**Geared brushless DC motor with a hollow output, 24 V, 150 W**

**Who and why**
Builders of conveyors, feeders and barrier gates want a slow, strong drive that hangs directly on the machine's shaft, without coupling, chain or motor brushes to maintain.

**Ratings**
- 50 N m at 20 rpm, continuous, both directions
- 150 W motor on 24 V DC, 8 A at most; reduction exactly 150:1
- Shaft load: 1500 N radial, 10 mm in front of the mounting face; 500 N axial
- Over 5000 hours' life at −10 to 40 °C; temperature rise 80 K at most

**Fits the customer's machine**
- 20 mm shaft, able to pass right through: H8 bore, 6 mm keyway to DIN 6885, internal circlip at either end
- 50 h8 centring boss, 4 mm high
- Four M8 through bolts, in a square on a 104 mm circle
- Customer's separate driver: three motor phases, 5 V supply, three Hall signals
- 350 mm lead with an eight-way plug, 4.2 mm pitch

**Size and handling**
- Within 100 mm wide, 220 mm long and 150 mm deep, lead excluded
- 4.5 kg at most
- Fitters will lift it by the lead: it must stand a 60 N pull
- No grease leaks in any mounting position

**Business**
- 5,000 a year
- Works cost of 95 euros or less, tooling spread over five years
- We are a mid-sized drives maker with machining, gear cutting, winding and assembly. Regular suppliers cover castings, forgings, pressings, sheet metal, extrusions, powder metal, plastics, rubber, heat treatment, coating and electronics.

---

## What the shaft asks of the motor

Output power is 50 × 2π × 20/60 = 105 W. A 150 W motor turning at 20 × 150 = 3000 rpm gives 0.48 N m. With three gear meshes at about 97% each, it needs 50/(150 × 0.9) = 0.37 N m, so there is margin. The same margin is a hazard: at full current the output could reach 0.48 × 150 × 0.9 = 65 N m.

The bolts set the width. They stand 36.8 mm either side of the output axis, and their 8.5 mm holes reach 41 mm. A 4 mm wall outside them makes the case 90 mm wide.

## Finding 150:1 beside a through shaft

| Layout | Result |
|---|---|
| Planetary, in line | The machine's shaft would have to pass through the motor: large bearings and seals at 3000 rpm |
| Single-start worm | At about 55% efficiency, 0.48 × 150 × 0.55 = 40 N m: too weak |
| Two parallel stages | A 100 mm width allows a wheel of about 88 mm, hence a 7.2 mm pinion: about 1,310 MPa on an 18 mm face before load factors, too much |
| Three parallel stages in a row | Fits, but centre distances add up to 101.8 mm |
| Three parallel stages, folded | **Chosen:** the first shaft moves 16.1 mm sideways and the motor sits 91 mm from the output, saving 10.8 mm of case |

## Three meshes in two layers

The tooth pairs are 9:63, 14:68 and 17:75, which multiply to exactly 150. Modules are 0.6, 0.8 and 1.

The last mesh decides the rest. Its tooth force is 50/0.0375 = 1333 N. Flank stress is 189.8 × 2.495 × 0.902 × √(1333/(18 × 17) × 5.41/4.41), about 990 MPa. An assumed load factor of 1.5 raises it to 1210 MPa, against 1275 for hobbed, carburised teeth. A 12-tooth pinion on the same centres would exceed 1,340 MPa. Its 81.2 mm wheel would also strike the case's screw columns, which the chosen 76.2 mm wheel clears by 0.6 mm.

The second and output wheels overlap in plan, so the second runs in a front layer and the other two share the rear one. The first mesh is helical because it runs at motor speed; its thrust is 129 × tan 20° = 47 N. Its pinion is cut on the rotor shaft, which saves a coupling. The 4.7 mm neck behind it bears 138 N × 9.2 mm / 10.2 mm³ = 125 MPa in bending.

## Holding 1500 N in front of the case

The output runs in two 6906 bearings, 39 mm apart between centres. The front one carries 1500 × 58/39 = 2231 N from the shaft and up to 1419 × 14/39 = 509 N from the gear. At 2740 N and a 7.2 kN rating, life is (7.2/2.74)³ × 10⁶/1200 = 15,000 h. The 500 N of thrust is too small beside 2740 N to shorten it. The rear bearing, with 1640 N radial, then sees 0.56 × 1640 + 1.5 × 500 = 1670 N. The front seat, 8 mm long, bears 2740/(47 × 8) = 7 MPa. The thin bearing section leaves room for the neighbouring shaft.

The second shaft runs in 6000 bearings and the first in 608s. Shims behind the rear outer rings set the end play.

## Keeping the motor pinion in mesh

The motor is a separate unit, located by an 83 mm spigot. By estimate, still to be tested, the fits at their worst move the pinion 0.148 mm toward its wheel, and the mesh has room for 0.15. The spigot is therefore h6 in H7, and the end cover's spigot and bearing seat are turned in one chucking.

## A short motor

Twelve slots with ten poles put one coil on each tooth, so the end windings stay short. Cogging comes in 60 small steps a turn; eight poles would give 24 larger ones. The stack is 80 mm across and 25 mm long. The estimated 0.06 N m per ampere gives 0.48 N m at 8 A.

Three Hall latches read the magnets where they overhang the stack by 5 mm. They give 30 states a rotor turn, or 4500 an output turn, so no encoder is needed.

## What 95 euros allows

Milling the rear case would start from 90 × 181 × 49 mm of aluminium, 2.2 kg, most of it cut away. At 5,000 a year, die casting wins. The last pinion is sized so that the teeth need no grinding after hardening.

| Pieces | Material | Process and what it asks |
|---|---|---|
| Front and rear case, motor body, end cover | Aluminium A380 | Die cast, fits machined, painted; draft from the parting face, cored holes, even walls |
| Gasket | Card (oil-proof fibre sheet) | Die cut; flat outline |
| Hollow shaft | Steel C45 | Turned, broached, skin hardened, ground |
| Two pinion shafts, rotor shaft | 16MnCr5 | Turned, hobbed, carburised, ground; run-out for hob and wheel |
| Three wheels | 16MnCr5 | Turned, broached, hobbed, carburised, bores ground |
| Stator laminations, 50 | M400-50A | Stamped, bonded |
| Slot insulators, outlet block | PA6-GF30 | Injection moulded; thin walls, draft |
| Rotor core | Sintered steel | Pressed, sintered, reamed; constant section |
| Hall board | FR4 | Etched, reflowed |
| Grommet | NBR | Compression moulded |

Bearings, seals, shims, keys, dowels, circlips, screws, washers, magnets, winding wire, lead cable, O-ring, wave washer, wire bush, crimp ring and plug are bought.

## Lead and grease

No wire enters the gearbox. One 8.4 mm, eight-core lead leaves through a block on the motor's wall. A brass ring crimped on the sheath lies between two ribs of the block and takes the pull; the grommet only seals.

Two lip seals close the output and a third the motor shaft. The gasket and an O-ring at the motor's spigot close the joints. The two case screws under the motor and the motor's four M6 screws end in blind holes.

## Building and servicing it

1. Bond the laminations, fit the insulators and wind the coils. Shrink the stator into the body at 150 °C.
2. Fit the front bearing, rotor, seal, Hall board, cover and lead.
3. Press wheels and bearings on the three gear shafts. The wheels overhang their neighbours' bearings, so the shafts are meshed sideways in a nest and slide into the rear case as one.
4. Add grease and gasket, close the case with six screws, and press in the output seals.
5. Bolt the motor on, turning its free rotor as the helical pinion enters.

Four M6 screws release the motor without opening the case. The case screws enter from the front, so the gears are reached only with the unit off the machine.

## Check against the brief

| Target | Verdict |
|---|---|
| 50 N m at 20 rpm, both ways | To be tested: the last mesh reaches 1210 of 1275 MPa, only 5% in hand on an assumed load factor, and continuous heating is unproven |
| 150 W at 24 V, 8 A | To be tested |
| 150:1 | Met, exact |
| 1500 N radial, 500 N axial | Met: 2740 N on the worst output bearing gives 15,000 h against 5000, and 7 MPa on its seat, where A380 yields at about 160 |
| Over 5000 h | Output bearings 15,000 h; other bearings, gears and seals to be tested |
| −10 to 40 °C, 80 K rise | To be tested |
| Bore, keyway, circlips, boss, bolts | Sizes met: keyway 6 × 2.8 mm, circlip grooves 21 × 1.1 mm, boss 50 h8 × 4 mm, four 8.5 mm holes on 104 mm; the bore is H8 on two end lands, 22 and 15.5 mm long, and relieved to 20.4 mm between them. The keyway's width still needs its DIN 6885 tolerance on the drawing |
| Driver connections, lead, plug | Met: 3 phases, 2 supply wires and 3 Hall signals fill the eight ways, at 4.2 mm pitch on a 350 mm lead |
| 100 × 220 × 150 mm | Met: 90 × 195 × 133.8 mm, outlet block included |
| 4.5 kg | Met: 3.98 kg |
| 60 N on the lead | To be tested; the crimp's grip decides |
| No leaks | To be tested |
| 95 euros | Not costed; served by die casting, unground teeth, standard bearings and one insulator for both stator ends. Pieces, assembly and tooling over 25,000 units must be priced before release |

Open before release:
- The driver must limit current to about 8 × 50/65 = 6.2 A, or the motor can overload the gears. The customer has yet to confirm that his can.
- The last mesh has only 5% stress margin. Its load factor must be worked out; above 1.65, the 18 mm face must grow.
- The motor's fits use nearly all the first mesh's room. The tolerance chain must be worked out, heat included, and the fits tightened if it runs over.

The gears do not lock, and there is no brake, so when the power fails a barrier gate's boom could turn the output back and come down on someone. The eight-way plug has no way left to feed a brake, so the machine itself must keep such a load from falling. The instructions with each unit aren't in the model yet; they must open with this demand: "Warning: without power this drive does not hold a load. If the load could fall or swing down, fit the machine with a counterweight that balances it, or with a brake on the machine's own shaft that closes without current." The drive alone still cannot hold a boom, so this hazard stays open: gate builders must be asked whether they can fit either one, and no answer is in yet.

design.py (build123d, millimetres) builds the pieces and their assembly, and ends with product, the parts list, where each made piece names the folder of its shop programs. Its other words: bodies: what moves as one, the first standing still; joins: how the copies of a body hold; joints: a tree, each at 0 in the pose drawn; flexible: thin and springy; couples: gears, screws, belts and cables; cables: drawn only; order: each copy with the way it comes from, and how far; show: about six seconds of the product at work; stands: false if it is held, hung or bolted down; mounted: what a wall, door or bench holds; in_place: wound, tied or threaded where it sits; carries: the load of its use; yearly: how many are made in a year; spec: the ratings, loads, sizes and flows of such a product; drives: what moves each axis; tolerances: datums, sizes and fits that matter, by piece. Part 1 of 2:

FILE: design.py
"""Geared brushless DC motor: 24 V, 150 W, on a flat 150:1 gearbox with a hollow shaft; 50 N m at 20 rpm.

The pieces share one frame: Z runs along the shafts, from the front pad toward the motor's back,
and Y from the output shaft toward the motor. UNIT stands that frame on the floor.
"""

from collections import defaultdict, namedtuple
from math import acos, atan, atan2, cos, degrees, hypot, pi, radians, sin, sqrt, tan

from build123d import *


# ---------------------------------------------------------------- gear case
FRAME = 90
CASE_LENGTH = 181
CASE_CORNER = 8
MOTOR_Y = CASE_LENGTH - FRAME
BOLT_CIRCLE = 104
BOLT = BOLT_CIRCLE / 2 / sqrt(2)
MOUNT_HOLE = 8.5  # for M8 through bolts

BOSS_Z = -4
FACE_Z = 2
SPLIT_Z = 16
GASKET = 0.5
REAR_SPLIT_Z = SPLIT_Z + GASKET
SEAT_Z = 57.5
REAR_PAD_Z = 65.5
BOSS_D = 50  # h8 centring boss
RECESS_D = 80
SCREW_ROWS = (-25, 25, 96)
SCREW_POCKET_D, POCKET_BLEND = 10.8, 0.7
SCREW_SEAT_Z = 7.8
CASE_SCREW = (5, 20)
MOTOR_SCREW = (6, 20)
DOWEL = (3, 10)
DOWELS = [(41, -30.3), (-41, 30.3)]
DOWEL_DEPTH = 5.5
DOWEL_SLIP_D, DOWEL_PRESS_D = DOWEL[0] + 0.03, DOWEL[0] - 0.01  # in the front and the rear case
DOWEL_SLOT, DOWEL_LINE = 0.6, degrees(atan2(*DOWELS[1][::-1]))  # the second front hole is this much longer toward the first

WALL = 4
RIB = 2.5
BRIDGE, BRIDGE_SLOT, SLOT_DEPTH = 15, (9, 3.2), 5  # between two bearing bosses
FRONT_FLOOR_Z, FRONT_BOSS_Z = 5.5, 13
REAR_BOSS_Z, REAR_FLOOR_Z, REAR_BLEND = 44, 52, 1
REAR_RECESS_Z, REAR_SEAL_FACE_Z, REAR_BOSS_D = 55.5, 64.5, 48
MOTOR_BOSS_Z = 39.5
SAVER_D, SAVER_Z, BLIND_SAVER_Z = 7.6, 28.5, 34  # pockets that core out the columns behind the case screws
SPIGOT_D, SPIGOT_HEIGHT, SPIGOT_RECESS = 83, 2, 2.5
PINION_HOLE = 13
STOCK = 0.5  # cast on faces that are machined
LEAD_IN = 0.5
SLIP = 0.03  # play of a spigot, off the shaft

MOUNTS = [(i * BOLT, j * BOLT) for j in (-1, 1) for i in (-1, 1)]
CASE_SCREWS = [(i * BOLT, y) for y in SCREW_ROWS for i in (-1, 1)]
PAD_SCREWS, BLIND_SCREWS = CASE_SCREWS[:4], CASE_SCREWS[4:]  # the two under the motor end blind, to keep the grease in
MOTOR_SCREWS = [(x, MOTOR_Y + y) for x, y in MOUNTS]
PITCH = {2.5: 0.45, 3: 0.5, 5: 0.8, 6: 1}
Tapped = namedtuple("Tapped", "d thread drill")
CASE_TAP, MOTOR_TAP, COVER_TAP = Tapped(5, 13, 14.5), Tapped(6, 12.5, 14.5), Tapped(3, 9.5, 12)

# ---------------------------------------------------------------- gear train
PRESSURE_ANGLE = 20


class Gear(namedtuple("Gear", "module teeth shift helix thinning topping", defaults=(0,))):
    """An involute gear; the helix is right-handed if positive, thinning is its share of the backlash, and topping (in modules) widens the tips."""

    @property
    def pitch_d(self):
        return self.module * self.teeth / cos(radians(self.helix))

    @property
    def tip_d(self):
        return self.pitch_d + 2 * self.module * (1 + self.shift - self.topping)

    @property
    def root_d(self):
        return self.pitch_d - 2 * self.module * (1.25 - self.shift)

    @property
    def twist(self):
        """Degrees that the teeth turn in each millimetre of face."""
        return degrees(2 * tan(radians(self.helix)) / self.pitch_d)


# At 50 N m the flanks bear 640, 965 and 990 MPa (ISO 6336, before load factors); hobbed and carburised, they stand 1275.
MOTOR_PINION, FIRST_WHEEL = Gear(0.6, 9, 0.4, 20, 0.04, 0.15), Gear(0.6, 63, -0.4, -20, 0.08)
FIRST_PINION, SECOND_WHEEL = Gear(0.8, 14, 0.4, 0, 0.05, 0.05), Gear(0.8, 68, -0.4, 0, 0.05)
SECOND_PINION, OUTPUT_WHEEL = Gear(1, 17, 0.4, 0, 0.05), Gear(1, 75, -0.4, 0, 0.06)
CASE_DEPTH = 0.2  # of the carburised skin, in modules; every tip is wider than its two skins
STAGES = [(MOTOR_PINION, FIRST_WHEEL), (FIRST_PINION, SECOND_WHEEL), (SECOND_PINION, OUTPUT_WHEEL)]
CENTRES = [(pinion.pitch_d + wheel.pitch_d) / 2 for pinion, wheel in STAGES]
RATIOS = [wheel.teeth / pinion.teeth for pinion, wheel in STAGES]
RATIO = RATIOS[0] * RATIOS[1] * RATIOS[2]

# The second shaft lies on the centre line, and the first is staggered to one side.
SPAN = MOTOR_Y - CENTRES[2]
STAGGER = acos((CENTRES[1] ** 2 + SPAN**2 - CENTRES[0] ** 2) / (2 * CENTRES[1] * SPAN))
OUTPUT_AT, SECOND_AT, MOTOR_AT = (0, 0), (0, CENTRES[2]), (0, MOTOR_Y)
FIRST_AT = (CENTRES[1] * sin(STAGGER), CENTRES[2] + CENTRES[1] * cos(STAGGER))

Ring = namedtuple("Ring", "bore d width")
B6906, B6000, B608, B6202 = Ring(30, 47, 9), Ring(10, 26, 8), Ring(8, 22, 7), Ring(15, 35, 11)
OUTPUT_SEAL, MOTOR_SEAL = Ring(30, 38, 5), Ring(12, 28, 5)
SHIM, END_PLAY = 0.3, 0.2
SHIMS = [Ring(37, 47, SHIM), Ring(19, 26, SHIM), Ring(16, 22, SHIM)]
GEAR_SHAFTS = [(OUTPUT_AT, B6906), (SECOND_AT, B6000), (FIRST_AT, B608)]
FRONT_SHOULDER_Z, REAR_SHOULDER_Z = 13.5, 43.5  # the inner faces of the bearings
SEAL_DEPTH, SEAL_LAND_D = 6, 34
RING_RELIEF_D, RING_RELIEF = 41, 0.8  # keeps the case off the output bearings' inner rings
JOURNAL = {bearing: bearing.bore + grip for bearing, grip in ((B6906, 0.007), (B6202, 0.002), (B6000, 0.002), (B608, 0.002))}  # k5 at the output, else j5
KNURL_GRIP = 0.06

# A wheel begins at z with its hub, which stands proud of each face; grip is its interference on the diameter.
Wheel = namedtuple("Wheel", "gear z face bore hub_d proud key grip")
Key = namedtuple("Key", "w h length shaft_depth hub_depth")
SMALL_KEY, LARGE_KEY = Key(3, 3, 8, 1.8, 1.4), Key(8, 7, 16, 4, 3.3)  # DIN 6885 A
WHEEL_1 = Wheel(FIRST_WHEEL, 32.5, 10, 9, 11.5, 0.5, SMALL_KEY, 0.02)
WHEEL_2 = Wheel(SECOND_WHEEL, FRONT_SHOULDER_Z, 10, 11, 13.5, 0.5, SMALL_KEY, 0.02)
WHEEL_3 = Wheel(OUTPUT_WHEEL, 25, 18, 33, 0, 0, LARGE_KEY, 0.035)
KEY_Z = {WHEEL_1: 38.3, WHEEL_2: 18.7, WHEEL_3: 34.5}
SECOND_PINION_Z = WHEEL_2.z + WHEEL_2.face + 2 * WHEEL_2.proud

# ---------------------------------------------------------------- hollow shaft
BORE = 20  # H8, with a DIN 6885 keyway
BORE_GROUND, BORE_BAND = BORE + 0.02, 0.01  # the upper part of H8, as the wheel and the bearings close its two lands by up to 0.007
BORE_RELIEF_D, BORE_RELIEF_Z, BORE_RAMP = 20.4, (18, 50), 1  # between the lands, where the wheel closes the bore by up to 0.03
KEYWAY_W, KEYWAY_DEPTH = 6, 2.8
KEYWAY_TURN = -10
CLIP_GROOVE_D, CLIP_GROOVE_W, CLIP_GROOVE_IN = 21, 1.1, 11  # DIN 472, for a 20 mm circlip
CLIP_GROOVES = [BOSS_Z + CLIP_GROOVE_IN, REAR_PAD_Z - CLIP_GROOVE_IN - CLIP_GROOVE_W]

# ---------------------------------------------------------------- motor
MOTOR_LENGTH, FLANGE, FLANGE_CORNER = 72.3, 8, 10
FLAT, NOTCH_R, LOBE_R, NOTCH_BLEND = 59.5, 7, 5, 1
BODY_DRAFT = 0.6
FLANGE_CHAMFER = 0.3
COVER = 4
SPIGOT_Z = SEAT_Z - SPIGOT_HEIGHT
FLANGE_Z = SEAT_Z + FLANGE
BACK_Z = SEAT_Z + MOTOR_LENGTH
COVER_Z = BACK_Z - COVER
FLANGE_HOLE = 6.6
O_RING, O_GROOVE_W, O_GROOVE_DEPTH = 1.5, 2, 1.15
MOTOR_FLOOR_Z, MOTOR_HUB_Z, MOTOR_HUB_D = 60, 78, 43
MOTOR_SEAL_Z, MOTOR_LAND_D = 56, 25
MOTOR_BEARING_Z, TAIL_BEARING_Z = 64, 116
BORE_CLIP, SHAFT_CLIP = Ring(31, 37, 1.5), Ring(14.3, 18, 1)  # DIN 472 35 and DIN 471 15, as fitted
CLIP_PLAY = 0.1
WAVE_WASHER, WAVE_STRIP = Ring(19.5, 25.4, 1.5), 0.3  # as fitted
COVER_SPIGOT_D, COVER_SPIGOT_HEIGHT, COVER_HUB_D = 82, 2.5, 34
COVER_SCREW, COVER_POCKET = (3, 10), (6.3, 1.8)
COVER_SCREWS = [(i * 39.2, j * 24.8) for i in (-1, 1) for j in (-1, 1)]
FLUTES = [[(10, 37), (26.2, 42), (26.2, 25), (10, 25)], [(37, 6), (42.2, 21.8), (28, 21.8), (28, 6)]]  # they core out the lobes
LOBE_CORES, LOBE_CORE = [(i * 40, j * 25.8) for i in (-1, 1) for j in (-1, 1)], (4.8, 12)  # from the flange's face

# Stator and rotor, 12 slots and 10 poles
SLOTS, POLES = 12, 10
STATOR_D, STATOR_BORE, STATOR_GRIP = 80, 46, 0.1
SHEET, SHEETS = 0.5, 50
STACK = SHEET * SHEETS
STATOR_Z = 80
TOOTH_W, SLOT_TOP, SLOT_BOTTOM, SLOT_MOUTH = 6.5, 24.5, 34.5, 2.5
HALF_SLOT = 180 / SLOTS
LUG_D, LUG_TURN = 4, 34.5  # two lugs line the stack up, and key it in the body's flutes
LINER, LINER_LENGTH, LINER_PLAY, LINER_DRAFT = 1.05, 12, 0.15, 0.12
LINER_CORNER, LINER_BEVEL, ROOT_BLEND = 0.5, 0.9, 0.25  # a liner's root stays within its play, clear of the stack's edge
END_PLATE, END_PLATE_D = 1.2, 76.8
FENCE, FENCES = 1.2, [(24.7, 8.6, 4.5), (34.3, 14, 5.8)]  # they keep the coil heads on the teeth: distance from the axis, width, height
POST_R, POST_D, POST_HEIGHT, POST_TURN, POST_HOLE = 35.9, 4.6, 7.5, 45, 1.8
POSTS = [(POST_R * cos(radians(POST_TURN)), j * POST_R * sin(radians(POST_TURN))) for j in (-1, 1)]
COIL_FROM, COIL_TO, COIL_GAP = 26, 33, 0.2
AIR_GAP, MAGNET, MAGNET_ARC, BOND = 0.5, 3, 30, 0.05
ROTOR_LENGTH, CORE_BORE = 30, 16
ROTOR_R = STATOR_BORE / 2 - AIR_GAP
CORE_R = ROTOR_R - MAGNET - BOND
PINION_Z, PINION_END_Z, NECK_D = 32.5, 44.7, 4.7

# Hall board
BOARD_R, BOARD_ARC, BOARD_THICK, BOARD_HOLE = (18, 39.5), 104, 1.6, 2.4
BOARD_Z = STATOR_Z + STACK + POST_HEIGHT
BOARD_SCREW = (2.2, 6.5)
HALL_R, HALL_STEP = 21, 120 / (POLES / 2)
# The latches' angles about the motor's +Z. Phase U's coils lie either side of 0, and a star commutates 30 electrical degrees from there;
# B and C follow A by 120 electrical degrees each (C lies a pole pair back), as V and W follow U.
HALL_OFFSET = 30 / (POLES / 2)
HALLS = {"HALL_A": HALL_OFFSET, "HALL_B": HALL_OFFSET + HALL_STEP, "HALL_C": HALL_OFFSET - HALL_STEP}
HALL_LEADS = {"+5V": "red", "HALL_B": "green", "HALL_A": "yellow", "HALL_C": "blue", "GND": "black"}  # the pads, from the motor's +Y to its -Y
PAD_X, PAD_PITCH = 34, 3.6

# ---------------------------------------------------------------- cable outlet
BLOCK_W, BLOCK_LENGTH = 31, 24.5
BLOCK_SHOULDER, BLOCK_HEIGHT = 7.2, 14.5
HUMP_FOOT, HUMP_TOP, HUMP_LENGTH = 22, 13.6, 20
BLOCK_WALL, BLOCK_BLEND = 1.8, 0.9
BLOCK_Z = COVER_Z - BLOCK_LENGTH
BLOCK_Y = FRAME / 2 - (BLOCK_Z - SEAT_Z + STOCK) * tan(radians(BODY_DRAFT))
BLOCK_SEAT = Plane(origin=(0, BLOCK_Y, BLOCK_Z), x_dir=(-1, 0, 0), z_dir=(0, 1, tan(radians(BODY_DRAFT))))
BLOCK_SCREW, BLOCK_POCKET = (2.5, 8), (5.3, 3)
BLOCK_SCREW_X, BLOCK_SCREW_ALONG = 11.8, 16
WIRE_HOLE, WIRE_BUSH = 10, Ring(8.8, 12, 0.6)
ARCH_R, ARCH_HEIGHT, LEAD_D = 6, 6.7, 8.4
GROMMET_BORE, GROMMET_FLANGE = 7.8, (15, 1.5)  # it seals on the lead's sheath
# The lead's anchorage: a ring is crimped 0.4 deep into the sheath, and lies between two slotted ribs of the block
CRIMP_RING, RING_PLAY = Ring(LEAD_D - 0.8, 10.6, 2.5), 0.1
ANCHOR_RIB, ANCHOR_SLOT = 1.5, LEAD_D + 0.2

# ---------------------------------------------------------------- shafts, step by step
# A step runs at d up to z = end, with chamfers at its front and back.
# cut: "turned", "cone" (it rises to d), "ground", "knurled", or "groove" for reliefs and clip grooves.
Step = namedtuple("Step", "d end front back cut", defaults=(0, 0, "turned"))
RELIEF, RELIEF_DEPTH, END_GAP = 1.3, 0.15, 0.2
CENTRE_D = 2  # 60 degree centres, for grinding
CENTRE_DEPTH = CENTRE_D / 2 / tan(radians(30))


def relief(d, end):
    """The wheel's run-out beside a ground seat."""
    return Step(d - 2 * RELIEF_DEPTH, end, cut="groove")


def front_journal(bearing, shoulder, chamfer=0.4):
    return [Step(JOURNAL[bearing], shoulder - RELIEF, front=chamfer, cut="ground"), relief(bearing.bore, shoulder)]


def rear_journal(bearing, shoulder, end, chamfer=0.4):
    return [relief(bearing.bore, shoulder + RELIEF), Step(JOURNAL[bearing], end, back=chamfer, cut="ground")]


HOLLOW_SHAFT = (BOSS_Z, [
    *front_journal(B6906, FRONT_SHOULDER_Z),
    Step(35, WHEEL_3.z, 0.5, 0.2),
    relief(WHEEL_3.bore, WHEEL_3.z + RELIEF),
    Step(WHEEL_3.bore + WHEEL_3.grip, REAR_SHOULDER_Z, back=0.4, cut="ground"),
    *rear_journal(B6906, REAR_SHOULDER_Z, REAR_PAD_Z),
])
SECOND_SHAFT = (FRONT_SHOULDER_Z - B6000.width + END_GAP, [
    *front_journal(B6000, FRONT_SHOULDER_Z + END_GAP),
    Step(WHEEL_2.bore + WHEEL_2.grip, SECOND_PINION_Z - RELIEF, front=0.3, cut="ground"),
    relief(WHEEL_2.bore, SECOND_PINION_Z),
    Step(SECOND_PINION.tip_d, REAR_SHOULDER_Z - 0.5, 0.3, 0.3),
    Step(14, REAR_SHOULDER_Z),
    *rear_journal(B6000, REAR_SHOULDER_Z, REAR_SHOULDER_Z + B6000.width - END_GAP),
])
FIRST_SHAFT = (FRONT_SHOULDER_Z - B608.width + END_GAP, [
    *front_journal(B608, FRONT_SHOULDER_Z),
    Step(11, FRONT_SHOULDER_Z + 0.5),
    Step(FIRST_PINION.tip_d, WHEEL_1.z, 0.3, 0.3),
    relief(WHEEL_1.bore, WHEEL_1.z + RELIEF),
    Step(WHEEL_1.bore + WHEEL_1.grip, REAR_SHOULDER_Z - END_GAP, back=0.3, cut="ground"),
    *rear_journal(B608, REAR_SHOULDER_Z - END_GAP, REAR_SHOULDER_Z + B608.width - END_GAP),
])
ROTOR_SHAFT = (PINION_Z, [
    Step(MOTOR_PINION.tip_d, PINION_END_Z, 0.5, (MOTOR_PINION.tip_d - NECK_D) / 2),
    Step(NECK_D, 47.2),  # the hob runs out here, and over the cone
    Step(MOTOR_SEAL.bore, SPIGOT_Z, cut="cone"),
    Step(MOTOR_SEAL.bore, 60, cut="ground"),
    relief(MOTOR_SEAL.bore, 60 + RELIEF),
    Step(JOURNAL[B6202], MOTOR_BEARING_Z - SHAFT_CLIP.width - CLIP_PLAY, front=0.4, cut="ground"),
    Step(SHAFT_CLIP.bore, MOTOR_BEARING_Z, cut="groove"),
    *front_journal(B6202, MOTOR_BEARING_Z + B6202.width, chamfer=0),
    Step(19.5, STATOR_Z, 0.3, 0.3),
    Step(CORE_BORE + KNURL_GRIP, STATOR_Z + ROTOR_LENGTH, back=0.5, cut="knurled"),
    Step(13, TAIL_BEARING_Z, back=0.3),
    *rear_journal(B6000, TAIL_BEARING_Z, TAIL_BEARING_Z + B6000.width - END_GAP),
])


# ================================================================ sketches and bodies that several pieces use
def polar(r, angle):
    return r * cos(radians(angle)), r * sin(radians(angle))


def half_section(points):
    """A sketch to revolve, from (radius, z) points."""
    with BuildSketch(Plane.XZ) as section:
        Polygon(*points, align=None)
    return section.sketch


def turned(points, at=(0, 0)):
    """The solid of revolution of (radius, z) points, about a shaft's place."""
    with BuildPart() as body:
        revolve(half_section(points), Axis.Z)
    return Pos(*at) * body.part


def hole(points, at=(0, 0)):
    """The room of a hole, from its wall's (radius, z) points."""
    ends = [[(0, z)] if r else [] for r, z in (points[0], points[-1])]
    return turned([*ends[0], *points, *ends[1]], at)


def holes(points, places):
    """The rooms of a pattern of like holes."""
    room = hole(points)
    return [Pos(*at) * room for at in places]


def mouth(d, z, way, chamfer=LEAD_IN):
    """The chamfered mouth of a hole that runs from z along way."""
    return [(d / 2 + chamfer, z - way * 2 * STOCK), (d / 2 + chamfer, z), (d / 2, z + way * chamfer)]


def drill_point(d, z, way):
    """The end of a hole drilled to z, with the cone of a 140 degree point."""
    return [(d / 2, z), (0, z + way * d / 2 * tan(radians(20)))]


def tapped_hole(tap, z, way):
    core = tap.d - PITCH[tap.d]
    thread_end = z + way * tap.thread
    return [*mouth(tap.d, z, way, 0.3), (tap.d / 2, thread_end), (core / 2, thread_end), *drill_point(core, z + way * tap.drill, way)]


def cone(d, start, end, draft):
    """The wall of a cored hole or cast boss that is d across at start and narrows toward end."""
    return [(d / 2, start), (d / 2 - abs(end - start) * tan(radians(draft)), end)]


def drafted(sketch, start, end, draft, blend=0):
    """The sketch drawn from z = start to z = end, leaning in, with its far edge rounded by blend."""
    bodies = []
    for face in sketch.faces():
        body = Solid.extrude(face, (0, 0, abs(end - start)))
        body = body.draft(body.faces().sort_by(Axis.Z)[1:-1], Plane.XY, draft)
        if blend:
            body = body.fillet(blend, body.faces().sort_by(Axis.Z)[-1].edges())
        bodies.append(Pos(0, 0, start) * (body if end > start else body.mirror(Plane.XY)))
    return Part(bodies)


def corners(sketch):
    """The vertices at which the outline of a sketch in work has a kink."""
    def spot(at):
        return round(at.X, 4), round(at.Y, 4)

    ways = defaultdict(list)
    for edge in sketch.edges():
        for vertex in edge.vertices():
            ways[spot(vertex)].append(edge.tangent_at(0 if (edge @ 0 - Vector(vertex)).length < 1e-4 else 1))
    return [vertex for vertex in sketch.vertices() if abs(ways[spot(vertex)][0].dot(ways[spot(vertex)][-1])) < 0.999]


def bar(a, b, width):
    """A round-ended strip from a to b."""
    with BuildSketch() as strip:
        with Locations(((a[0] + b[0]) / 2, (a[1] + b[1]) / 2)):
            SlotCenterToCenter(hypot(b[0] - a[0], b[1] - a[1]), width, rotation=degrees(atan2(b[1] - a[1], b[0] - a[0])))
    return strip.sketch


def shaft_outline(shaft):
    """The (radius, z) points along a stepped shaft."""
    z, points = shaft[0], []
    for step in shaft[1]:
        r = step.d / 2
        points += [] if step.cut == "cone" else [(r - step.front, z), (r, z + step.front)]
        points += [(r, step.end - step.back), (r - step.back, step.end)]
        z = step.end
    return list(dict.fromkeys((round(r, 6), round(z, 6)) for r, z in points))


def centred(points):
    """A solid shaft's outline, closed by the centre hole in each end."""
    start, end = points[0][1], points[-1][1]
    return [(0, start + CENTRE_DEPTH), (CENTRE_D / 2, start), *points, (CENTRE_D / 2, end), (0, end - CENTRE_DEPTH)]


def tooth_outline(gear):
    """The section of a gear, with a tooth on +X."""
    normal = radians(PRESSURE_ANGLE)
    pressure = atan(tan(normal) / cos(radians(gear.helix)))
    base, root, tip = gear.pitch_d / 2 * cos(pressure), gear.root_d / 2, gear.tip_d / 2 + 0.01
    at_pitch = (pi / 2 + 2 * gear.shift * tan(normal)) / gear.teeth - gear.thinning / gear.pitch_d

    def half_tooth(r):
        return degrees(at_pitch + tan(pressure) - pressure - tan(acos(base / r)) + acos(base / r))

    foot = max(base + 0.02, root + 0.3 * gear.module)
    radii = [foot + (tip - foot) * (k / 4) ** 1.5 for k in range(5)]
    pitch, edges = 360 / gear.teeth, []
    for k in range(gear.teeth):
        rise, fall = ([polar(r, k * pitch + side * half_tooth(r)) for r in radii] for side in (-1, 1))
        next_foot = polar(foot, (k + 1) * pitch - half_tooth(foot))
        edges += [Edge.make_spline([Vector(p) for p in rise]), Edge.make_line(rise[-1], fall[-1]),
                  Edge.make_spline([Vector(p) for p in fall[::-1]]), Edge.make_three_point_arc(fall[0], polar(root, (k + 0.5) * pitch), next_foot)]
    return Face(Wire(edges))


def toothed(gear, start, end, upright_at):
    """A gear's teeth from z = start to z = end; one stands on +X at z = upright_at."""
    outline = Pos(0, 0, start) * Rot(0, 0, (start - upright_at) * gear.twist) * tooth_outline(gear)
    if not gear.helix:
        return Solid.extrude(outline, (0, 0, end - start))
    return Solid.extrude_linear_with_rotation(outline, (0, 0, start), (0, 0, end - start), (end - start) * gear.twist)


def tooth_gaps(gear, start, end):
    """What the hob takes from a pinion shaft."""
    return hole([(gear.tip_d, start), (gear.tip_d, end)]) - toothed(gear, start - 1, end + 1, start)


def keyseat(wheel, turn=0):
    """The sketch of a wheel's keyseat, on its floor."""
    with BuildSketch(Plane(origin=polar(wheel.bore / 2 - wheel.key.shaft_depth, turn), x_dir=polar(1, turn + 90), z_dir=polar(1, turn))) as seat:
        with Locations((0, KEY_Z[wheel])):
            SlotOverall(wheel.key.length, wheel.key.w, rotation=90)
    return seat.sketch


# ================================================================ gear case
def case_outline(inset=0):
    with BuildSketch() as outline:
        with Locations((0, MOTOR_Y / 2)):
            RectangleRounded(FRAME - 2 * inset, CASE_LENGTH - 2 * inset, CASE_CORNER - inset)
    return outline.sketch


def pad_outline(inset):
    with BuildSketch() as outline:
        RectangleRounded(FRAME - 2 * inset, FRAME - 2 * inset, CASE_CORNER - inset)
    return outline.sketch


EDGE = FRAME / 2
RIBS = [
    *[(OUTPUT_AT, end) for end in ((-EDGE, 0), (EDGE, 0), (0, -EDGE))],
    *[(FIRST_AT, end) for end in ((-EDGE, FIRST_AT[1]), (EDGE, FIRST_AT[1]), (FIRST_AT[0], MOTOR_Y + EDGE))],
    ((-EDGE, 112), (EDGE, 112)),
]
Room = namedtuple("Room", "screw_column mount_column rib draft")
FRONT_ROOM, REAR_ROOM = Room(14.6, 15, 2.6, 3), Room(9.6, 14.4, 1.4, 2)  # widths at the split
MOTOR_COLUMN = 9.4
FRONT_DRAFT, REAR_DRAFT = 1.25, 0.75


def columns(places, width):
    """Screw columns, each tied to the side wall next to it."""
    return [bar((x, y), (2 * x, y), width) for x, y in places]


def room_outline(sizes, motor_columns=False, ribs=False):
    """The inside of a case half at its split, round its columns; with ribs, the pockets between these and the bearing bosses."""
    with BuildSketch() as room:
        add(case_outline(WALL))
        add([*columns(MOUNTS, sizes.mount_column), *columns(CASE_SCREWS, sizes.screw_column)], mode=Mode.SUBTRACT)
        if motor_columns:
            add(columns(MOTOR_SCREWS[:2], MOTOR_COLUMN), mode=Mode.SUBTRACT)
            with Locations(*[(1.5 * x, 1.5 * y) for x, y in MOTOR_SCREWS[2:]]):
                RectangleRounded(BOLT + MOTOR_COLUMN, MOTOR_Y + BOLT + MOTOR_COLUMN, MOTOR_COLUMN / 2, mode=Mode.SUBTRACT)
        if ribs:
            for at, bearing in GEAR_SHAFTS:
                with Locations(at):
                    Circle(bearing.d / 2 + WALL, mode=Mode.SUBTRACT)
            add([bar(OUTPUT_AT, SECOND_AT, BRIDGE), bar(SECOND_AT, FIRST_AT, BRIDGE)], mode=Mode.SUBTRACT)
            add([bar(a, b, sizes.rib) for a, b in RIBS], mode=Mode.SUBTRACT)
        add([face for face in room.faces() if face.area > 50], mode=Mode.REPLACE)
        fillet(corners(room), 2.4)
    return room.sketch


def bridge_slots():
    """They core out the bridges between the bearing bosses."""
    with BuildSketch() as slots:
        for (a, first), (b, second) in zip(GEAR_SHAFTS, GEAR_SHAFTS[1:]):
            way = Vector(b) - Vector(a)
            with Locations(Vector(a) + way.normalized() * (way.length + (first.d - second.d) / 2) / 2):
                SlotOverall(*BRIDGE_SLOT, rotation=degrees(atan2(way.Y, way.X)) + 90)
    return slots.sketch


def front_pocket(bearing):
    """The wall of a cored bearing pocket in the front case; the output's runs on into the seal's."""
    floor = FRONT_SHOULDER_Z - bearing.width
    wall = cone(bearing.d - 0.7, FRONT_BOSS_Z, floor + STOCK, 3)
    if bearing is not B6906:
        return [*wall, (bearing.d / 2 - 3, floor + STOCK), (bearing.d / 2 - 3.2, floor - 0.5)]
    seal = cone(OUTPUT_SEAL.d - 0.7, BOSS_Z, BOSS_Z + SEAL_DEPTH - STOCK, 3)[::-1]
    return [*wall, *cone(RING_RELIEF_D, floor + STOCK, floor - RING_RELIEF, 5), (SEAL_LAND_D / 2 + 0.2, floor - RING_RELIEF), (SEAL_LAND_D / 2, seal[0][1]), *seal]


def front_casting():
    """The front case as it leaves the die; it parts at the gasket face."""
    top = SPLIT_Z + STOCK
    with BuildSketch() as recess:
        Circle(RECESS_D / 2)
        with Locations(*PAD_SCREWS):
            Circle(SCREW_POCKET_D / 2 - 0.1)
        fillet(corners(recess), 3)
    with BuildPart() as casting:
        add(drafted(case_outline(), top, FACE_Z, FRONT_DRAFT, 0.5))
        add(drafted(pad_outline(0.3), FACE_Z + 1, -STOCK, 3))
        add(drafted(recess.sketch, -STOCK, FACE_Z, 3, 0.5), mode=Mode.SUBTRACT)
        add(hole(cone(BOSS_D + 1.2, FACE_Z, BOSS_Z, 2)))

        # Cored screw pockets, bolt holes, bearing pockets and seal bore
        add(holes([*cone(SCREW_POCKET_D, -STOCK, SCREW_SEAT_Z, 3.5), *cone(5, top, SCREW_SEAT_Z, 3)[::-1]], CASE_SCREWS), mode=Mode.SUBTRACT)
        mouths = casting.edges().filter_by(GeomType.CIRCLE).filter_by_position(Axis.Z, FACE_Z - 0.01, FACE_Z + 0.01)
        fillet([edge for edge in mouths if edge.is_closed and edge.arc_center.Y > EDGE], POCKET_BLEND)
        add(holes([*cone(7.8, -STOCK, 8, 3), cone(7.8, top, 8, 3)[0]], MOUNTS), mode=Mode.SUBTRACT)
        add([hole(front_pocket(bearing), at) for at, bearing in GEAR_SHAFTS], mode=Mode.SUBTRACT)

        # The room for the gears, and the pockets between the ribs
        add(drafted(bridge_slots(), FRONT_BOSS_Z, FRONT_BOSS_Z - SLOT_DEPTH, 4.5), mode=Mode.SUBTRACT)
        add(drafted(room_outline(FRONT_ROOM), top, FRONT_BOSS_Z, FRONT_ROOM.draft), mode=Mode.SUBTRACT)
        add(drafted(room_outline(FRONT_ROOM, ribs=True), top, FRONT_FLOOR_Z, FRONT_ROOM.draft, 1.2), mode=Mode.SUBTRACT)
    return casting.part


def make_front_case():
    with BuildPart() as case:
        add(front_casting())
        split(bisect_by=Plane.XY.offset(SPLIT_Z), keep=Keep.BOTTOM)

        # Mounting pad and centring boss
        r = BOSS_D / 2
        revolve(half_section([(r - LEAD_IN, BOSS_Z), (r, BOSS_Z + LEAD_IN), (r, FACE_Z), (r + 3, FACE_Z), (r + 3, 0), (FRAME, 0), (FRAME, BOSS_Z)]),
                Axis.Z, mode=Mode.SUBTRACT)

        # Bearing seats and seal bore
        seats = [hole([*mouth(bearing.d, FRONT_BOSS_Z, -1), (bearing.d / 2, FRONT_SHOULDER_Z - bearing.width)], at) for at, bearing in GEAR_SHAFTS]
        seal = hole([*mouth(OUTPUT_SEAL.d, BOSS_Z, 1, 0.3), (OUTPUT_SEAL.d / 2, BOSS_Z + SEAL_DEPTH)])
        add([*seats, seal], mode=Mode.SUBTRACT)

        # Holes for bolts, screws and dowels
        bolts = holes([*mouth(MOUNT_HOLE, 0, 1), (MOUNT_HOLE / 2, SPLIT_Z)], MOUNTS)
        screws = holes([(2.75, SCREW_SEAT_Z), (2.75, SPLIT_Z)], CASE_SCREWS)
        dowels = holes([*mouth(DOWEL_SLIP_D, SPLIT_Z, -1, 0.3), *drill_point(DOWEL_SLIP_D, SPLIT_Z - DOWEL_DEPTH, -1)], DOWELS)
        add(bolts + screws + dowels, mode=Mode.SUBTRACT)
        with BuildSketch(Plane.XY.offset(SPLIT_Z)):
            with Locations(DOWELS[1]):
                SlotCenterToCenter(DOWEL_SLOT, DOWEL_SLIP_D, rotation=DOWEL_LINE)
        extrude(amount=0.5 - DOWEL_DEPTH, mode=Mode.SUBTRACT)
    return case.part


def rear_seat_floor(bearing):
    return REAR_SHOULDER_Z + bearing.width + SHIM + END_PLAY


def rear_recess(inset, ribs=False):
    """The recess in the rear pad; with ribs, its four pockets round the seal's boss."""
    with BuildSketch() as recess:
        add(pad_outline(WALL + inset))
        add(columns(MOUNTS, FRONT_ROOM.mount_column), mode=Mode.SUBTRACT)
        if ribs:
            Circle(REAR_BOSS_D / 2, mode=Mode.SUBTRACT)
            Rectangle(FRAME, RIB, mode=Mode.SUBTRACT)
            Rectangle(RIB, FRAME, mode=Mode.SUBTRACT)
        fillet(corners(recess), 2.6)
    return recess.sketch


def rear_pocket(bearing):
    """The wall of a cored bearing pocket in the rear case; the output's runs on into the seal's."""
    floor = rear_seat_floor(bearing) - STOCK
    wall = cone(bearing.d - 0.7, REAR_BOSS_Z, floor, 3)
    if bearing is not B6906:
        return wall
    seal = cone(OUTPUT_SEAL.d - 0.7, REAR_SEAL_FACE_Z, REAR_SEAL_FACE_Z - SEAL_DEPTH + STOCK, 3)[::-1]
    return [*wall, *cone(RING_RELIEF_D, floor, floor + 4.5, 3), (SEAL_LAND_D / 2 + 0.2, floor + 4.5), (SEAL_LAND_D / 2, seal[0][1]), *seal]


def rear_casting():
    """The rear case as it leaves the die; it parts at the gasket face."""
    bottom, top = REAR_SPLIT_Z - STOCK, REAR_PAD_Z + STOCK
    lean = (SEAT_Z - bottom) * tan(radians(REAR_DRAFT))
    with BuildSketch() as seat_stock:
        with Locations((0, MOTOR_Y + 0.25)):
            RectangleRounded(FRAME - 2 * lean - 0.2, FRAME - 2 * lean - 0.7, CASE_CORNER - lean)
    with BuildPart() as casting:
        add(drafted(case_outline(), bottom, SEAT_Z, REAR_DRAFT))
        add(drafted(seat_stock.sketch, SEAT_Z, SEAT_Z + STOCK, 10))
        add(drafted(pad_outline(lean), SEAT_Z, top, 1.5))
        add(drafted(rear_recess(lean), top, REAR_SEAL_FACE_Z, 3), mode=Mode.SUBTRACT)
        add(hole(cone(SPIGOT_D - 0.8, SEAT_Z + STOCK, SEAT_Z - SPIGOT_RECESS, 3), MOTOR_AT), mode=Mode.SUBTRACT)

        # Cored bearing pockets, seal bore and the pinion's hole, which runs on through the blend at the foot of the first shaft's boss
        pinion = hole([*cone(PINION_HOLE + 0.6, SEAT_Z - SPIGOT_RECESS, REAR_FLOOR_Z, 5), (PINION_HOLE / 2 + 0.1, REAR_FLOOR_Z - REAR_BLEND)], MOTOR_AT)
        add([*(hole(rear_pocket(bearing), at) for at, bearing in GEAR_SHAFTS), pinion], mode=Mode.SUBTRACT)

        # Cored holes for bolts and screws
        bolts = holes([*cone(8, bottom, (bottom + top) / 2, 2), (4, top)], MOUNTS)
        through = holes([*cone(3.9, bottom, SAVER_Z, 2.8), *cone(SAVER_D, top, SAVER_Z, 1.6)[::-1]], PAD_SCREWS)
        blind = holes(cone(3.9, bottom, bottom + 10, 3), BLIND_SCREWS) + holes(cone(SAVER_D, top, BLIND_SAVER_Z, 2), BLIND_SCREWS)
        motor = holes(cone(4.8, SEAT_Z + STOCK, SEAT_Z - 12, 2.8), MOTOR_SCREWS)
        add(bolts + through + blind + motor, mode=Mode.SUBTRACT)

        # The room for the gears, and the pockets between the ribs, inside and in the rear pad
        add(drafted(bridge_slots(), REAR_BOSS_Z, REAR_BOSS_Z + SLOT_DEPTH, 4.5), mode=Mode.SUBTRACT)
        add(drafted(room_outline(REAR_ROOM), bottom, MOTOR_BOSS_Z, REAR_ROOM.draft), mode=Mode.SUBTRACT)
        add(drafted(room_outline(REAR_ROOM, motor_columns=True), bottom, REAR_BOSS_Z, REAR_ROOM.draft), mode=Mode.SUBTRACT)
        inner = drafted(room_outline(REAR_ROOM, motor_columns=True, ribs=True), bottom, REAR_FLOOR_Z, REAR_ROOM.draft, REAR_BLEND)
        outer = drafted(rear_recess(lean, ribs=True), top, REAR_RECESS_Z, 3, 1.5)
        add([inner, outer], mode=Mode.SUBTRACT)
    return casting.part


def make_rear_case():
    with BuildPart() as case:
        add(rear_casting())
        split(bisect_by=Plane.XY.offset(REAR_SPLIT_Z), keep=Keep.TOP)
        split(bisect_by=Plane.XY.offset(REAR_PAD_Z), keep=Keep.BOTTOM)

        # Motor seat
        with BuildSketch(Plane.XY.offset(SEAT_Z)):
            with Locations(MOTOR_AT):
                Rectangle(2 * FRAME, FRAME + 2)
        extrude(amount=FLANGE, mode=Mode.SUBTRACT)

        # Bearing seats, seal bore and the recess for the motor's spigot
        seats = [hole([*mouth(bearing.d, REAR_BOSS_Z, 1), (bearing.d / 2, rear_seat_floor(bearing))], at) for at, bearing in GEAR_SHAFTS]
        seal = hole([*mouth(OUTPUT_SEAL.d, REAR_SEAL_FACE_Z, -1, 0.3), (OUTPUT_SEAL.d / 2, REAR_SEAL_FACE_Z - SEAL_DEPTH)])
        spigot = hole([*mouth(SPIGOT_D, SEAT_Z, -1, 0.3), (SPIGOT_D / 2, SEAT_Z - SPIGOT_RECESS)], MOTOR_AT)
        add([*seats, seal, spigot], mode=Mode.SUBTRACT)

        # Holes for bolts, screws and dowels
        bolts = holes([*mouth(MOUNT_HOLE, REAR_PAD_Z, -1), (MOUNT_HOLE / 2, REAR_SPLIT_Z)], MOUNTS)
        through = holes([*mouth(CASE_TAP.d, REAR_SPLIT_Z, 1, 0.3), (CASE_TAP.d / 2, SAVER_Z)], PAD_SCREWS)
        blind = holes(tapped_hole(CASE_TAP, REAR_SPLIT_Z, 1), BLIND_SCREWS)
        motor = holes(tapped_hole(MOTOR_TAP, SEAT_Z, -1), MOTOR_SCREWS)
        dowels = holes([*mouth(DOWEL_PRESS_D, REAR_SPLIT_Z, 1, 0.3), *drill_point(DOWEL_PRESS_D, REAR_SPLIT_Z + DOWEL_DEPTH + 1, 1)], DOWELS)
        add(bolts + through + blind + motor + dowels, mode=Mode.SUBTRACT)
    return case.part


GASKET_HOLES = [(MOUNT_HOLE, MOUNTS), (5.5, CASE_SCREWS), (DOWEL[0] + 0.2, DOWELS)]


def make_gasket():
    with BuildPart() as gasket:
        with BuildSketch():
            add(case_outline())
            add(room_outline(FRONT_ROOM), mode=Mode.SUBTRACT)
            for d, places in GASKET_HOLES:
                with Locations(*places):
                    Circle(d / 2, mode=Mode.SUBTRACT)
        extrude(amount=GASKET)
    return gasket.part


# ================================================================ shafts and wheels
def bore_outline():
    """The wall of the hollow shaft's bore: a land with a circlip groove at each end, and a relief between them."""
    r, (start, end) = BORE_GROUND / 2, BORE_RELIEF_Z
    front, rear = ([(r, z), (CLIP_GROOVE_D / 2, z), (CLIP_GROOVE_D / 2, z + CLIP_GROOVE_W), (r, z + CLIP_GROOVE_W)] for z in CLIP_GROOVES)
    middle = [(r, start), (BORE_RELIEF_D / 2, start + BORE_RAMP), (BORE_RELIEF_D / 2, end - BORE_RAMP), (r, end)]
    return [(r + LEAD_IN, BOSS_Z), (r, BOSS_Z + LEAD_IN), *front, *middle, *rear, (r, REAR_PAD_Z - LEAD_IN), (r + LEAD_IN, REAR_PAD_Z)]


def make_hollow_shaft():
    with BuildPart() as shaft:
        revolve(half_section(shaft_outline(HOLLOW_SHAFT) + bore_outline()[::-1]), Axis.Z)
        with BuildSketch(Plane.XY.offset(BOSS_Z)):
            Rectangle(BORE / 2 + KEYWAY_DEPTH, KEYWAY_W, align=(Align.MIN, Align.CENTER))
        extrude(amount=REAR_PAD_Z - BOSS_Z, mode=Mode.SUBTRACT)
        extrude(keyseat(WHEEL_3, 180), amount=WHEEL_3.key.h, mode=Mode.SUBTRACT)
    return shaft.part


def make_second_shaft():
    with BuildPart() as shaft:
        revolve(half_section(centred(shaft_outline(SECOND_SHAFT))), Axis.Z)
        add(tooth_gaps(SECOND_PINION, SECOND_PINION_Z, REAR_SHOULDER_Z), mode=Mode.SUBTRACT)
        extrude(keyseat(WHEEL_2), amount=WHEEL_2.key.h, mode=Mode.SUBTRACT)
    return shaft.part


def make_first_shaft():
    with BuildPart() as shaft:
        revolve(half_section(centred(shaft_outline(FIRST_SHAFT))), Axis.Z)
        add(tooth_gaps(FIRST_PINION, FRONT_SHOULDER_Z, WHEEL_1.z), mode=Mode.SUBTRACT)
        extrude(keyseat(WHEEL_1), amount=WHEEL_1.key.h, mode=Mode.SUBTRACT)
    return shaft.part


def make_rotor_shaft():
    with BuildPart() as shaft:
        revolve(half_section(centred(shaft_outline(ROTOR_SHAFT))), Axis.Z)
        add(tooth_gaps(MOTOR_PINION, PINION_Z, PINION_END_Z), mode=Mode.SUBTRACT)
    return shaft.part


BORE_CHAMFER = 0.3


def wheel_blank(wheel):
    """The (radius, z) points of a wheel's outside and of its bore, from front to back."""
    tip, r, length = wheel.gear.tip_d / 2, wheel.bore / 2, wheel.face + 2 * wheel.proud
    edge = 0.4 * wheel.gear.module
    half = [(wheel.hub_d / 2, 0), (wheel.hub_d / 2 + wheel.proud, wheel.proud)] if wheel.proud else []
    half += [(tip - edge, wheel.proud), (tip, wheel.proud + edge)]
    bore = [(r + BORE_CHAMFER, 0), (r, BORE_CHAMFER)]
    return [points + [(x, length - z) for x, z in points[::-1]] for points in (half, bore)]


def wheel_body(wheel):
    outside, bore = wheel_blank(wheel)
    with BuildPart() as body:
        revolve(half_section(outside + bore[::-1]), Axis.Z)
        add(toothed(wheel.gear, -1, bore[-1][1] + 1, wheel.proud), mode=Mode.INTERSECT)
        with BuildSketch():
            Rectangle(wheel.bore / 2 + wheel.key.hub_depth, wheel.key.w, align=(Align.MIN, Align.CENTER))
        extrude(amount=bore[-1][1], mode=Mode.SUBTRACT)
    return body.part


def make_first_wheel():
    return wheel_body(WHEEL_1)


def make_second_wheel():
    return wheel_body(WHEEL_2)


def make_output_wheel():
    return wheel_body(WHEEL_3)


# ================================================================ motor
def motor_outline(inset=0):
    """The motor's section behind its flange: a square whose corners are recessed round the screws."""
    with BuildSketch() as outline:
        Rectangle(FRAME - 2 * inset, FLAT - 2 * inset)
        Rectangle(FLAT - 2 * inset, FRAME - 2 * inset)
        fillet(outline.vertices().sort_by_distance((0, 0, 0))[:4], NOTCH_R + inset)
        fillet(corners(outline), LOBE_R - inset)
    return outline.sketch


STATOR_END_Z = STATOR_Z + STACK
STATOR_SEAT_Z = STATOR_END_Z + 1.5  # where the stator's bore begins
BORE_CLIP_Z = MOTOR_BEARING_Z + B6202.width
COVER_RECESS_Z = COVER_Z - COVER_SPIGOT_HEIGHT - 0.5


def motor_casting():
    """The motor body as it leaves the die; it parts at the flange's face."""
    bottom, top = SEAT_Z - STOCK, COVER_Z + STOCK
    r = STATOR_D / 2
    with BuildSketch() as flange:
        RectangleRounded(FRAME, FRAME, FLANGE_CORNER)
    with BuildSketch() as notches:
        Rectangle(FRAME + 10, FRAME + 10)
        add(motor_outline((top - bottom) * tan(radians(BODY_DRAFT)) - 0.02), mode=Mode.SUBTRACT)
    with BuildSketch() as flutes:
        for points in FLUTES:
            Polygon(*points[::-1], align=None)
        fillet(flutes.vertices(), 3)
        mirror(about=Plane.XZ)
        mirror(about=Plane.YZ)
    with BuildPart() as casting:
        add(drafted(flange.sketch, bottom, top, BODY_DRAFT))
        add(drafted(notches.sketch, top, FLANGE_Z, BODY_DRAFT, NOTCH_BLEND), mode=Mode.SUBTRACT)
        add(hole(cone(SPIGOT_D + 1, bottom, SPIGOT_Z, 3)))

        # The room for the stator, round the hub of the front bearing
        seal_floor = MOTOR_SEAL_Z + MOTOR_SEAL.width - STOCK
        add(hole([(r + 0.8, top), (r + 0.35, STATOR_SEAT_Z), (r - 0.2, STATOR_SEAT_Z), (r - 0.8, STATOR_Z + STOCK), (r - 1, STATOR_Z + STOCK),
                  (r - 1.5, MOTOR_FLOOR_Z + 1.5), (r - 3, MOTOR_FLOOR_Z)]), mode=Mode.SUBTRACT)
        add(drafted(flutes.sketch, top, FLANGE_Z - 3, 1.2, 1), mode=Mode.SUBTRACT)
        add(hole([(MOTOR_HUB_D / 2 + 2.2, MOTOR_FLOOR_Z), (MOTOR_HUB_D / 2 + 0.7, MOTOR_FLOOR_Z + 1.5), (MOTOR_HUB_D / 2, MOTOR_HUB_Z)]))
        add(hole([*cone(B6202.d - 0.7, MOTOR_HUB_Z, MOTOR_BEARING_Z + STOCK, 2), (MOTOR_LAND_D / 2 + 0.2, MOTOR_BEARING_Z + STOCK),
                  (MOTOR_LAND_D / 2, seal_floor), *cone(MOTOR_SEAL.d - 0.7, SPIGOT_Z, seal_floor, 3)[::-1]]), mode=Mode.SUBTRACT)
        add(holes(cone(6, FLANGE_Z, bottom, 3), MOUNTS), mode=Mode.SUBTRACT)
        add(holes(cone(LOBE_CORE[0], bottom, bottom + LOBE_CORE[1], 3), LOBE_CORES), mode=Mode.SUBTRACT)
    return casting.part


def make_motor_body():
    with BuildPart() as body:
        add(motor_casting())
        split(bisect_by=Plane.XY.offset(COVER_Z), keep=Keep.BOTTOM)

        # Spigot, flange face and O-ring groove
        r = (SPIGOT_D - SLIP) / 2
        groove, floor = SPIGOT_D / 2 + O_GROOVE_W, SEAT_Z + O_GROOVE_DEPTH
        revolve(half_section([(r - 0.3, SPIGOT_Z), (r, SPIGOT_Z + 0.3), (r, floor), (groove, floor), (groove, SEAT_Z), (FRAME, SEAT_Z), (FRAME, SPIGOT_Z)]),
                Axis.Z, mode=Mode.SUBTRACT)
        flange_face = body.faces().filter_by(Plane.XY).filter_by_position(Axis.Z, SEAT_Z - 0.01, SEAT_Z + 0.01).sort_by(SortBy.AREA)[-1]
        chamfer(flange_face.outer_wire().edges(), FLANGE_CHAMFER)

        # Bores for the seal, the bearing and its circlip, the stator and the cover
        add(hole([*mouth(MOTOR_SEAL.d, SPIGOT_Z, 1, 0.3), (MOTOR_SEAL.d / 2, MOTOR_SEAL_Z + MOTOR_SEAL.width)]), mode=Mode.SUBTRACT)
        r, clip_end = B6202.d / 2, BORE_CLIP_Z + BORE_CLIP.width + CLIP_PLAY
        add(hole([*mouth(B6202.d, MOTOR_HUB_Z, -1, 0.3), (r, clip_end), (BORE_CLIP.d / 2, clip_end), (BORE_CLIP.d / 2, BORE_CLIP_Z), (r, BORE_CLIP_Z),
                  (r, MOTOR_BEARING_Z)]), mode=Mode.SUBTRACT)
        add(hole([*mouth(STATOR_D, STATOR_SEAT_Z, -1, 0.3), (STATOR_D / 2, STATOR_Z)]), mode=Mode.SUBTRACT)
        add(hole([*mouth(COVER_SPIGOT_D, COVER_Z, -1, 0.3), (COVER_SPIGOT_D / 2, COVER_RECESS_Z)]), mode=Mode.SUBTRACT)
        add(holes([(FLANGE_HOLE / 2, SEAT_Z), (FLANGE_HOLE / 2, FLANGE_Z)], MOUNTS), mode=Mode.SUBTRACT)
        add(holes(tapped_hole(COVER_TAP, COVER_Z, -1), COVER_SCREWS), mode=Mode.SUBTRACT)

        # Holes under the outlet block
        with BuildSketch(BLOCK_SEAT):
            with Locations((0, BLOCK_SCREW_ALONG)):
                Circle(WIRE_HOLE / 2)
                with GridLocations(2 * BLOCK_SCREW_X, 0, 2, 1):
                    Circle(BLOCK_SCREW[0] / 2)
        extrude(amount=-8, mode=Mode.SUBTRACT)
    return body.part


TAIL_FLOOR_Z = TAIL_BEARING_Z + B6000.width + WAVE_WASHER.width
COVER_SPIGOT_Z = COVER_Z - COVER_SPIGOT_HEIGHT


def cover_casting():
    """The end cover as it leaves the die; it parts at the face that seats on the body."""
    bottom = COVER_Z - STOCK
    r = COVER_SPIGOT_D / 2
    with BuildPart() as casting:
        add(drafted(motor_outline((COVER_Z - SEAT_Z) * tan(radians(BODY_DRAFT))), bottom, BACK_Z, 2, 1))
        add(hole(cone(COVER_SPIGOT_D + 1, bottom, COVER_SPIGOT_Z, 3)))
        add(hole([(r - 3, COVER_SPIGOT_Z), (r - 3.3, COVER_Z), (r - 4.3, COVER_Z + 1)]), mode=Mode.SUBTRACT)
        add(hole([(COVER_HUB_D / 2 + 1.2, COVER_Z + 1), *cone(COVER_HUB_D, COVER_Z - 0.2, TAIL_BEARING_Z, 3)]))
        add(hole([*cone(B6000.d - 0.7, TAIL_BEARING_Z, TAIL_FLOOR_Z - STOCK, 3), (9, TAIL_FLOOR_Z - STOCK), (8.7, COVER_Z + 1)]), mode=Mode.SUBTRACT)
        add(holes(cone(COVER_POCKET[0], BACK_Z, BACK_Z - COVER_POCKET[1], 5), COVER_SCREWS), mode=Mode.SUBTRACT)
    return casting.part


def make_end_cover():
    with BuildPart() as cover:
        add(cover_casting())
        r = (COVER_SPIGOT_D - SLIP) / 2
        revolve(half_section([(r - LEAD_IN, COVER_SPIGOT_Z), (r, COVER_SPIGOT_Z + LEAD_IN), (r, COVER_Z), (FRAME, COVER_Z), (FRAME, COVER_SPIGOT_Z)]),
                Axis.Z, mode=Mode.SUBTRACT)
        add(hole([*mouth(B6000.d, TAIL_BEARING_Z, 1), (B6000.d / 2, TAIL_FLOOR_Z)]), mode=Mode.SUBTRACT)
        add(holes([(1.7, COVER_Z), (1.7, BACK_Z)], COVER_SCREWS), mode=Mode.SUBTRACT)
    return cover.part


def slot_corners(inset=0):
    """The corners of the stator slot that lies on +X, between two teeth with parallel flanks."""
    top, bottom, flank, half = SLOT_TOP + inset, SLOT_BOTTOM - inset, TOOTH_W / 2 + inset, radians(HALF_SLOT)
    side = [(u * cos(half) + flank * sin(half), flank * cos(half) - u * sin(half)) for u in (top, bottom)]
    return [(top / cos(half), 0), *side, (bottom / cos(half), 0), *[(x, -y) for x, y in side[::-1]]]


def slot_outline(inset, z, corner, shape=fillet):
    """A slot's outline at z, with its four square corners rounded or bevelled."""
    with BuildSketch(Plane.XY.offset(z)) as slot:
        Polygon(*slot_corners(inset), align=None)
        shape([v for v in slot.vertices() if abs(v.Y) > 1], corner)
    return slot.sketch


def lamination_slot():
    """What one slot punch takes."""
    with BuildSketch() as slot:
        add(slot_outline(0, 0, 0.3))
        with Locations((SLOT_TOP, 0)):
            Rectangle(6, SLOT_MOUTH)
    return slot.sketch


def make_lamination():
    with BuildPart() as lamination:
        with BuildSketch() as outline:
            Circle((STATOR_D + STATOR_GRIP) / 2)
            with Locations(*[polar(STATOR_D / 2, 90 + side * LUG_TURN) for side in (-1, 1)]):
                Circle(LUG_D / 2)
            fillet(corners(outline), 0.5)
            Circle(STATOR_BORE / 2, mode=Mode.SUBTRACT)
            with PolarLocations(0, SLOTS):
                add(lamination_slot(), mode=Mode.SUBTRACT)
        extrude(amount=SHEET)
    return lamination.part

def make_insulator():
    """Covers one end of the stack and lines half of each slot; z = 0 lies on the stack."""
    wall = LINER_PLAY + LINER
    liner = drafted(slot_outline(LINER_PLAY, 0, LINER_BEVEL, chamfer), 0, -LINER_LENGTH, degrees(atan(LINER_DRAFT / LINER_LENGTH)))
    with BuildPart() as slot_room:
        loft([slot_outline(wall - LINER_DRAFT, -LINER_LENGTH, LINER_CORNER), slot_outline(wall, END_PLATE, LINER_CORNER)], ruled=True)
        with BuildSketch() as opening:
            with Locations((SLOT_TOP, 0)):
                Rectangle(6, SLOT_MOUTH + 0.5)
        add(drafted(opening.sketch, -LINER_LENGTH, END_PLATE, 0.6))
    with BuildPart() as fences:
        for u, width, height in FENCES:
            with BuildSketch(mode=Mode.PRIVATE) as fence:
                with Locations((u, 0)):
                    Rectangle(FENCE, width)
            add(drafted(fence.sketch, END_PLATE, height, 2))
    with BuildPart() as insulator:
        with BuildSketch():
            Circle(END_PLATE_D / 2)
            Circle(STATOR_BORE / 2 + 0.4, mode=Mode.SUBTRACT)
        extrude(amount=END_PLATE)
        rims = insulator.edges()
        with PolarLocations(0, SLOTS):
            add(liner)
        with PolarLocations(0, SLOTS, start_angle=HALF_SLOT):
            add(fences.part)
        fillet([edge for edge in insulator.edges().filter_by_position(Axis.Z, -0.01, END_PLATE + 0.01) if edge not in rims], ROOT_BLEND)
        with PolarLocations(0, SLOTS):
            add(slot_room.part, mode=Mode.SUBTRACT)

        # Posts for the Hall board
        add(holes(cone(POST_D, END_PLATE, POST_HEIGHT, 1), POSTS))
        add(holes([*mouth(POST_HOLE, POST_HEIGHT, -1, 0.25), (POST_HOLE / 2 - 0.05, END_PLATE)], POSTS), mode=Mode.SUBTRACT)
    return insulator.part


def coil_build(u):
    """How thick the winding lies at u from the axis: it fills its half of the slot."""
    return u * tan(radians(HALF_SLOT)) - COIL_GAP - TOOTH_W / 2 - LINER - LINER_PLAY


def make_coil():
    w, length = TOOTH_W + 2 * (LINER + LINER_PLAY), STACK + 2 * END_PLATE
    with BuildPart() as coil:
        for u in (COIL_FROM, COIL_TO):
            with BuildSketch(Plane.YZ.offset(u)):
                RectangleRounded(w + 2 * coil_build(u), length + 2 * coil_build(u), coil_build(u) + 0.5)
        loft(ruled=True)
        with BuildSketch(Plane.YZ.offset(COIL_FROM)):
            Rectangle(w, length)
        extrude(amount=COIL_TO - COIL_FROM, mode=Mode.SUBTRACT)
    return coil.part


def core_outline():
    """The rotor core's section, with a rib between each two magnets."""
    with BuildSketch() as outline:
        Circle(CORE_R)
        with PolarLocations(CORE_R, POLES, start_angle=180 / POLES):
            RectangleRounded(2.4, 1.8, 0.4)
    return outline.sketch


def make_rotor_core():
    with BuildPart() as core:
        extrude(core_outline(), amount=ROTOR_LENGTH)
        add(hole([*mouth(CORE_BORE, 0, 1), *mouth(CORE_BORE, ROTOR_LENGTH, -1)[::-1]]), mode=Mode.SUBTRACT)
    return core.part


def make_hall_board():
    with BuildPart() as board:
        with BuildSketch() as outline:
            Circle(BOARD_R[1])
            Circle(BOARD_R[0], mode=Mode.SUBTRACT)
            Polygon((0, 0), polar(FRAME, -BOARD_ARC / 2), polar(FRAME, BOARD_ARC / 2), align=None, mode=Mode.INTERSECT)
            fillet(corners(outline), 1.5)
            with Locations(*POSTS):
                Circle(BOARD_HOLE / 2, mode=Mode.SUBTRACT)
        extrude(amount=BOARD_THICK)
    return board.part


def arch(r, y):
    """An arch over the lead, as a sketch across the outlet block at y."""
    lean = ARCH_HEIGHT * tan(radians(3.5))
    with BuildSketch(Plane.XZ.offset(-y)) as outline:
        with BuildLine():
            Polyline((-r, ARCH_HEIGHT), (-r - lean, 0), (r + lean, 0), (r, ARCH_HEIGHT))
            ThreePointArc((r, ARCH_HEIGHT), (0, ARCH_HEIGHT + r), (-r, ARCH_HEIGHT))
        make_face()
    return outline.sketch


def plan(w, front, back, z, corner=0):
    """A rectangle across the outlet block, at height z."""
    with BuildSketch(Plane.XY.offset(z)) as outline:
        with Locations((0, (front + back) / 2)):
            Rectangle(w, back - front)
        if corner:
            fillet(outline.vertices(), corner)
    return outline.sketch


BLOCK_SCREWS = [(i * BLOCK_SCREW_X, BLOCK_SCREW_ALONG) for i in (-1, 1)]
BLOCK_ROOM_W = 16.4
FLANGE_Y = BLOCK_WALL + 0.2
RING_Y = FLANGE_Y + GROMMET_FLANGE[1] + ANCHOR_RIB + 1.5 * RING_PLAY
ANCHOR_RIBS = [RING_Y - RING_PLAY - ANCHOR_RIB, RING_Y + CRIMP_RING.width + RING_PLAY]


def make_outlet_block():
    """Stands on z = 0, with its front on y = 0."""
    lean = tan(radians(1))
    low, high, roof = BLOCK_SHOULDER * lean, BLOCK_HEIGHT * lean, BLOCK_HEIGHT - BLOCK_WALL + 0.2
    back = BLOCK_LENGTH - BLOCK_WALL
    with BuildPart() as ribs:  # in front of the crimp ring and behind it
        for y in ANCHOR_RIBS:
            add(drafted(plan(BLOCK_W, y, y + ANCHOR_RIB, 0), roof, 0, 0.6))
        extrude(arch(ANCHOR_SLOT / 2, 0), amount=-BLOCK_LENGTH, mode=Mode.SUBTRACT)
    with BuildPart() as room:  # for the wires
        levels = [(BLOCK_ROOM_W, BLOCK_WALL, back, 0), (BLOCK_ROOM_W - 2 * low, BLOCK_WALL + low, back - low, BLOCK_SHOULDER),
                  (HUMP_TOP - 2.2, BLOCK_WALL + high, HUMP_LENGTH - 0.8, roof)]
        loft([plan(*level, BLOCK_BLEND) for level in levels], ruled=True)
        fillet(room.faces().sort_by(Axis.Z)[-1].edges(), BLOCK_BLEND / 2)
        add(ribs.part, mode=Mode.SUBTRACT)
    with BuildPart() as block:
        loft([plan(BLOCK_W, 0, BLOCK_LENGTH, 0), plan(BLOCK_W - 2 * low, low, BLOCK_LENGTH - low, BLOCK_SHOULDER)], ruled=True)
        loft([plan(HUMP_FOOT, low, BLOCK_LENGTH - low, BLOCK_SHOULDER), plan(HUMP_TOP, high, HUMP_LENGTH, BLOCK_HEIGHT)], ruled=True)
        add(room.part, mode=Mode.SUBTRACT)

        # Pockets that keep the shoulders thin
        for side in (-1, 1):
            for front, end in ((BLOCK_WALL, BLOCK_SCREW_ALONG - 4), (BLOCK_SCREW_ALONG + 4, back)):
                pocket = Pos(side * (BLOCK_W / 2 - BLOCK_WALL - 2), 0) * plan(4, front, end, 0, BLOCK_BLEND)
                add(drafted(pocket, 0, BLOCK_SHOULDER - BLOCK_WALL, 1, BLOCK_BLEND / 2), mode=Mode.SUBTRACT)
        extrude(arch(ARCH_R, 0), amount=-BLOCK_WALL - 0.4, mode=Mode.SUBTRACT)
        for at in BLOCK_SCREWS:
            seat = BLOCK_SHOULDER - BLOCK_POCKET[1]
            add(hole([(1.5, 0), (1.42, seat), *cone(BLOCK_POCKET[0] + 0.25, BLOCK_HEIGHT, seat, 0.7)[::-1]], at), mode=Mode.SUBTRACT)
    return block.part


def make_grommet():
    """Lies in the outlet block's arch, in the block's coordinates; its flange is trapped behind the block's front wall."""
    with BuildPart() as grommet:
        extrude(arch(ARCH_R, -0.3), amount=-FLANGE_Y - 0.3 - GROMMET_FLANGE[1])
        extrude(plan(GROMMET_FLANGE[0], FLANGE_Y, FLANGE_Y + GROMMET_FLANGE[1], 0), amount=BLOCK_SHOULDER)
        with BuildSketch(Plane.XZ):
            with Locations((0, ARCH_HEIGHT)):
                Circle(GROMMET_BORE / 2)
        extrude(amount=BLOCK_LENGTH, both=True, mode=Mode.SUBTRACT)
    return grommet.part
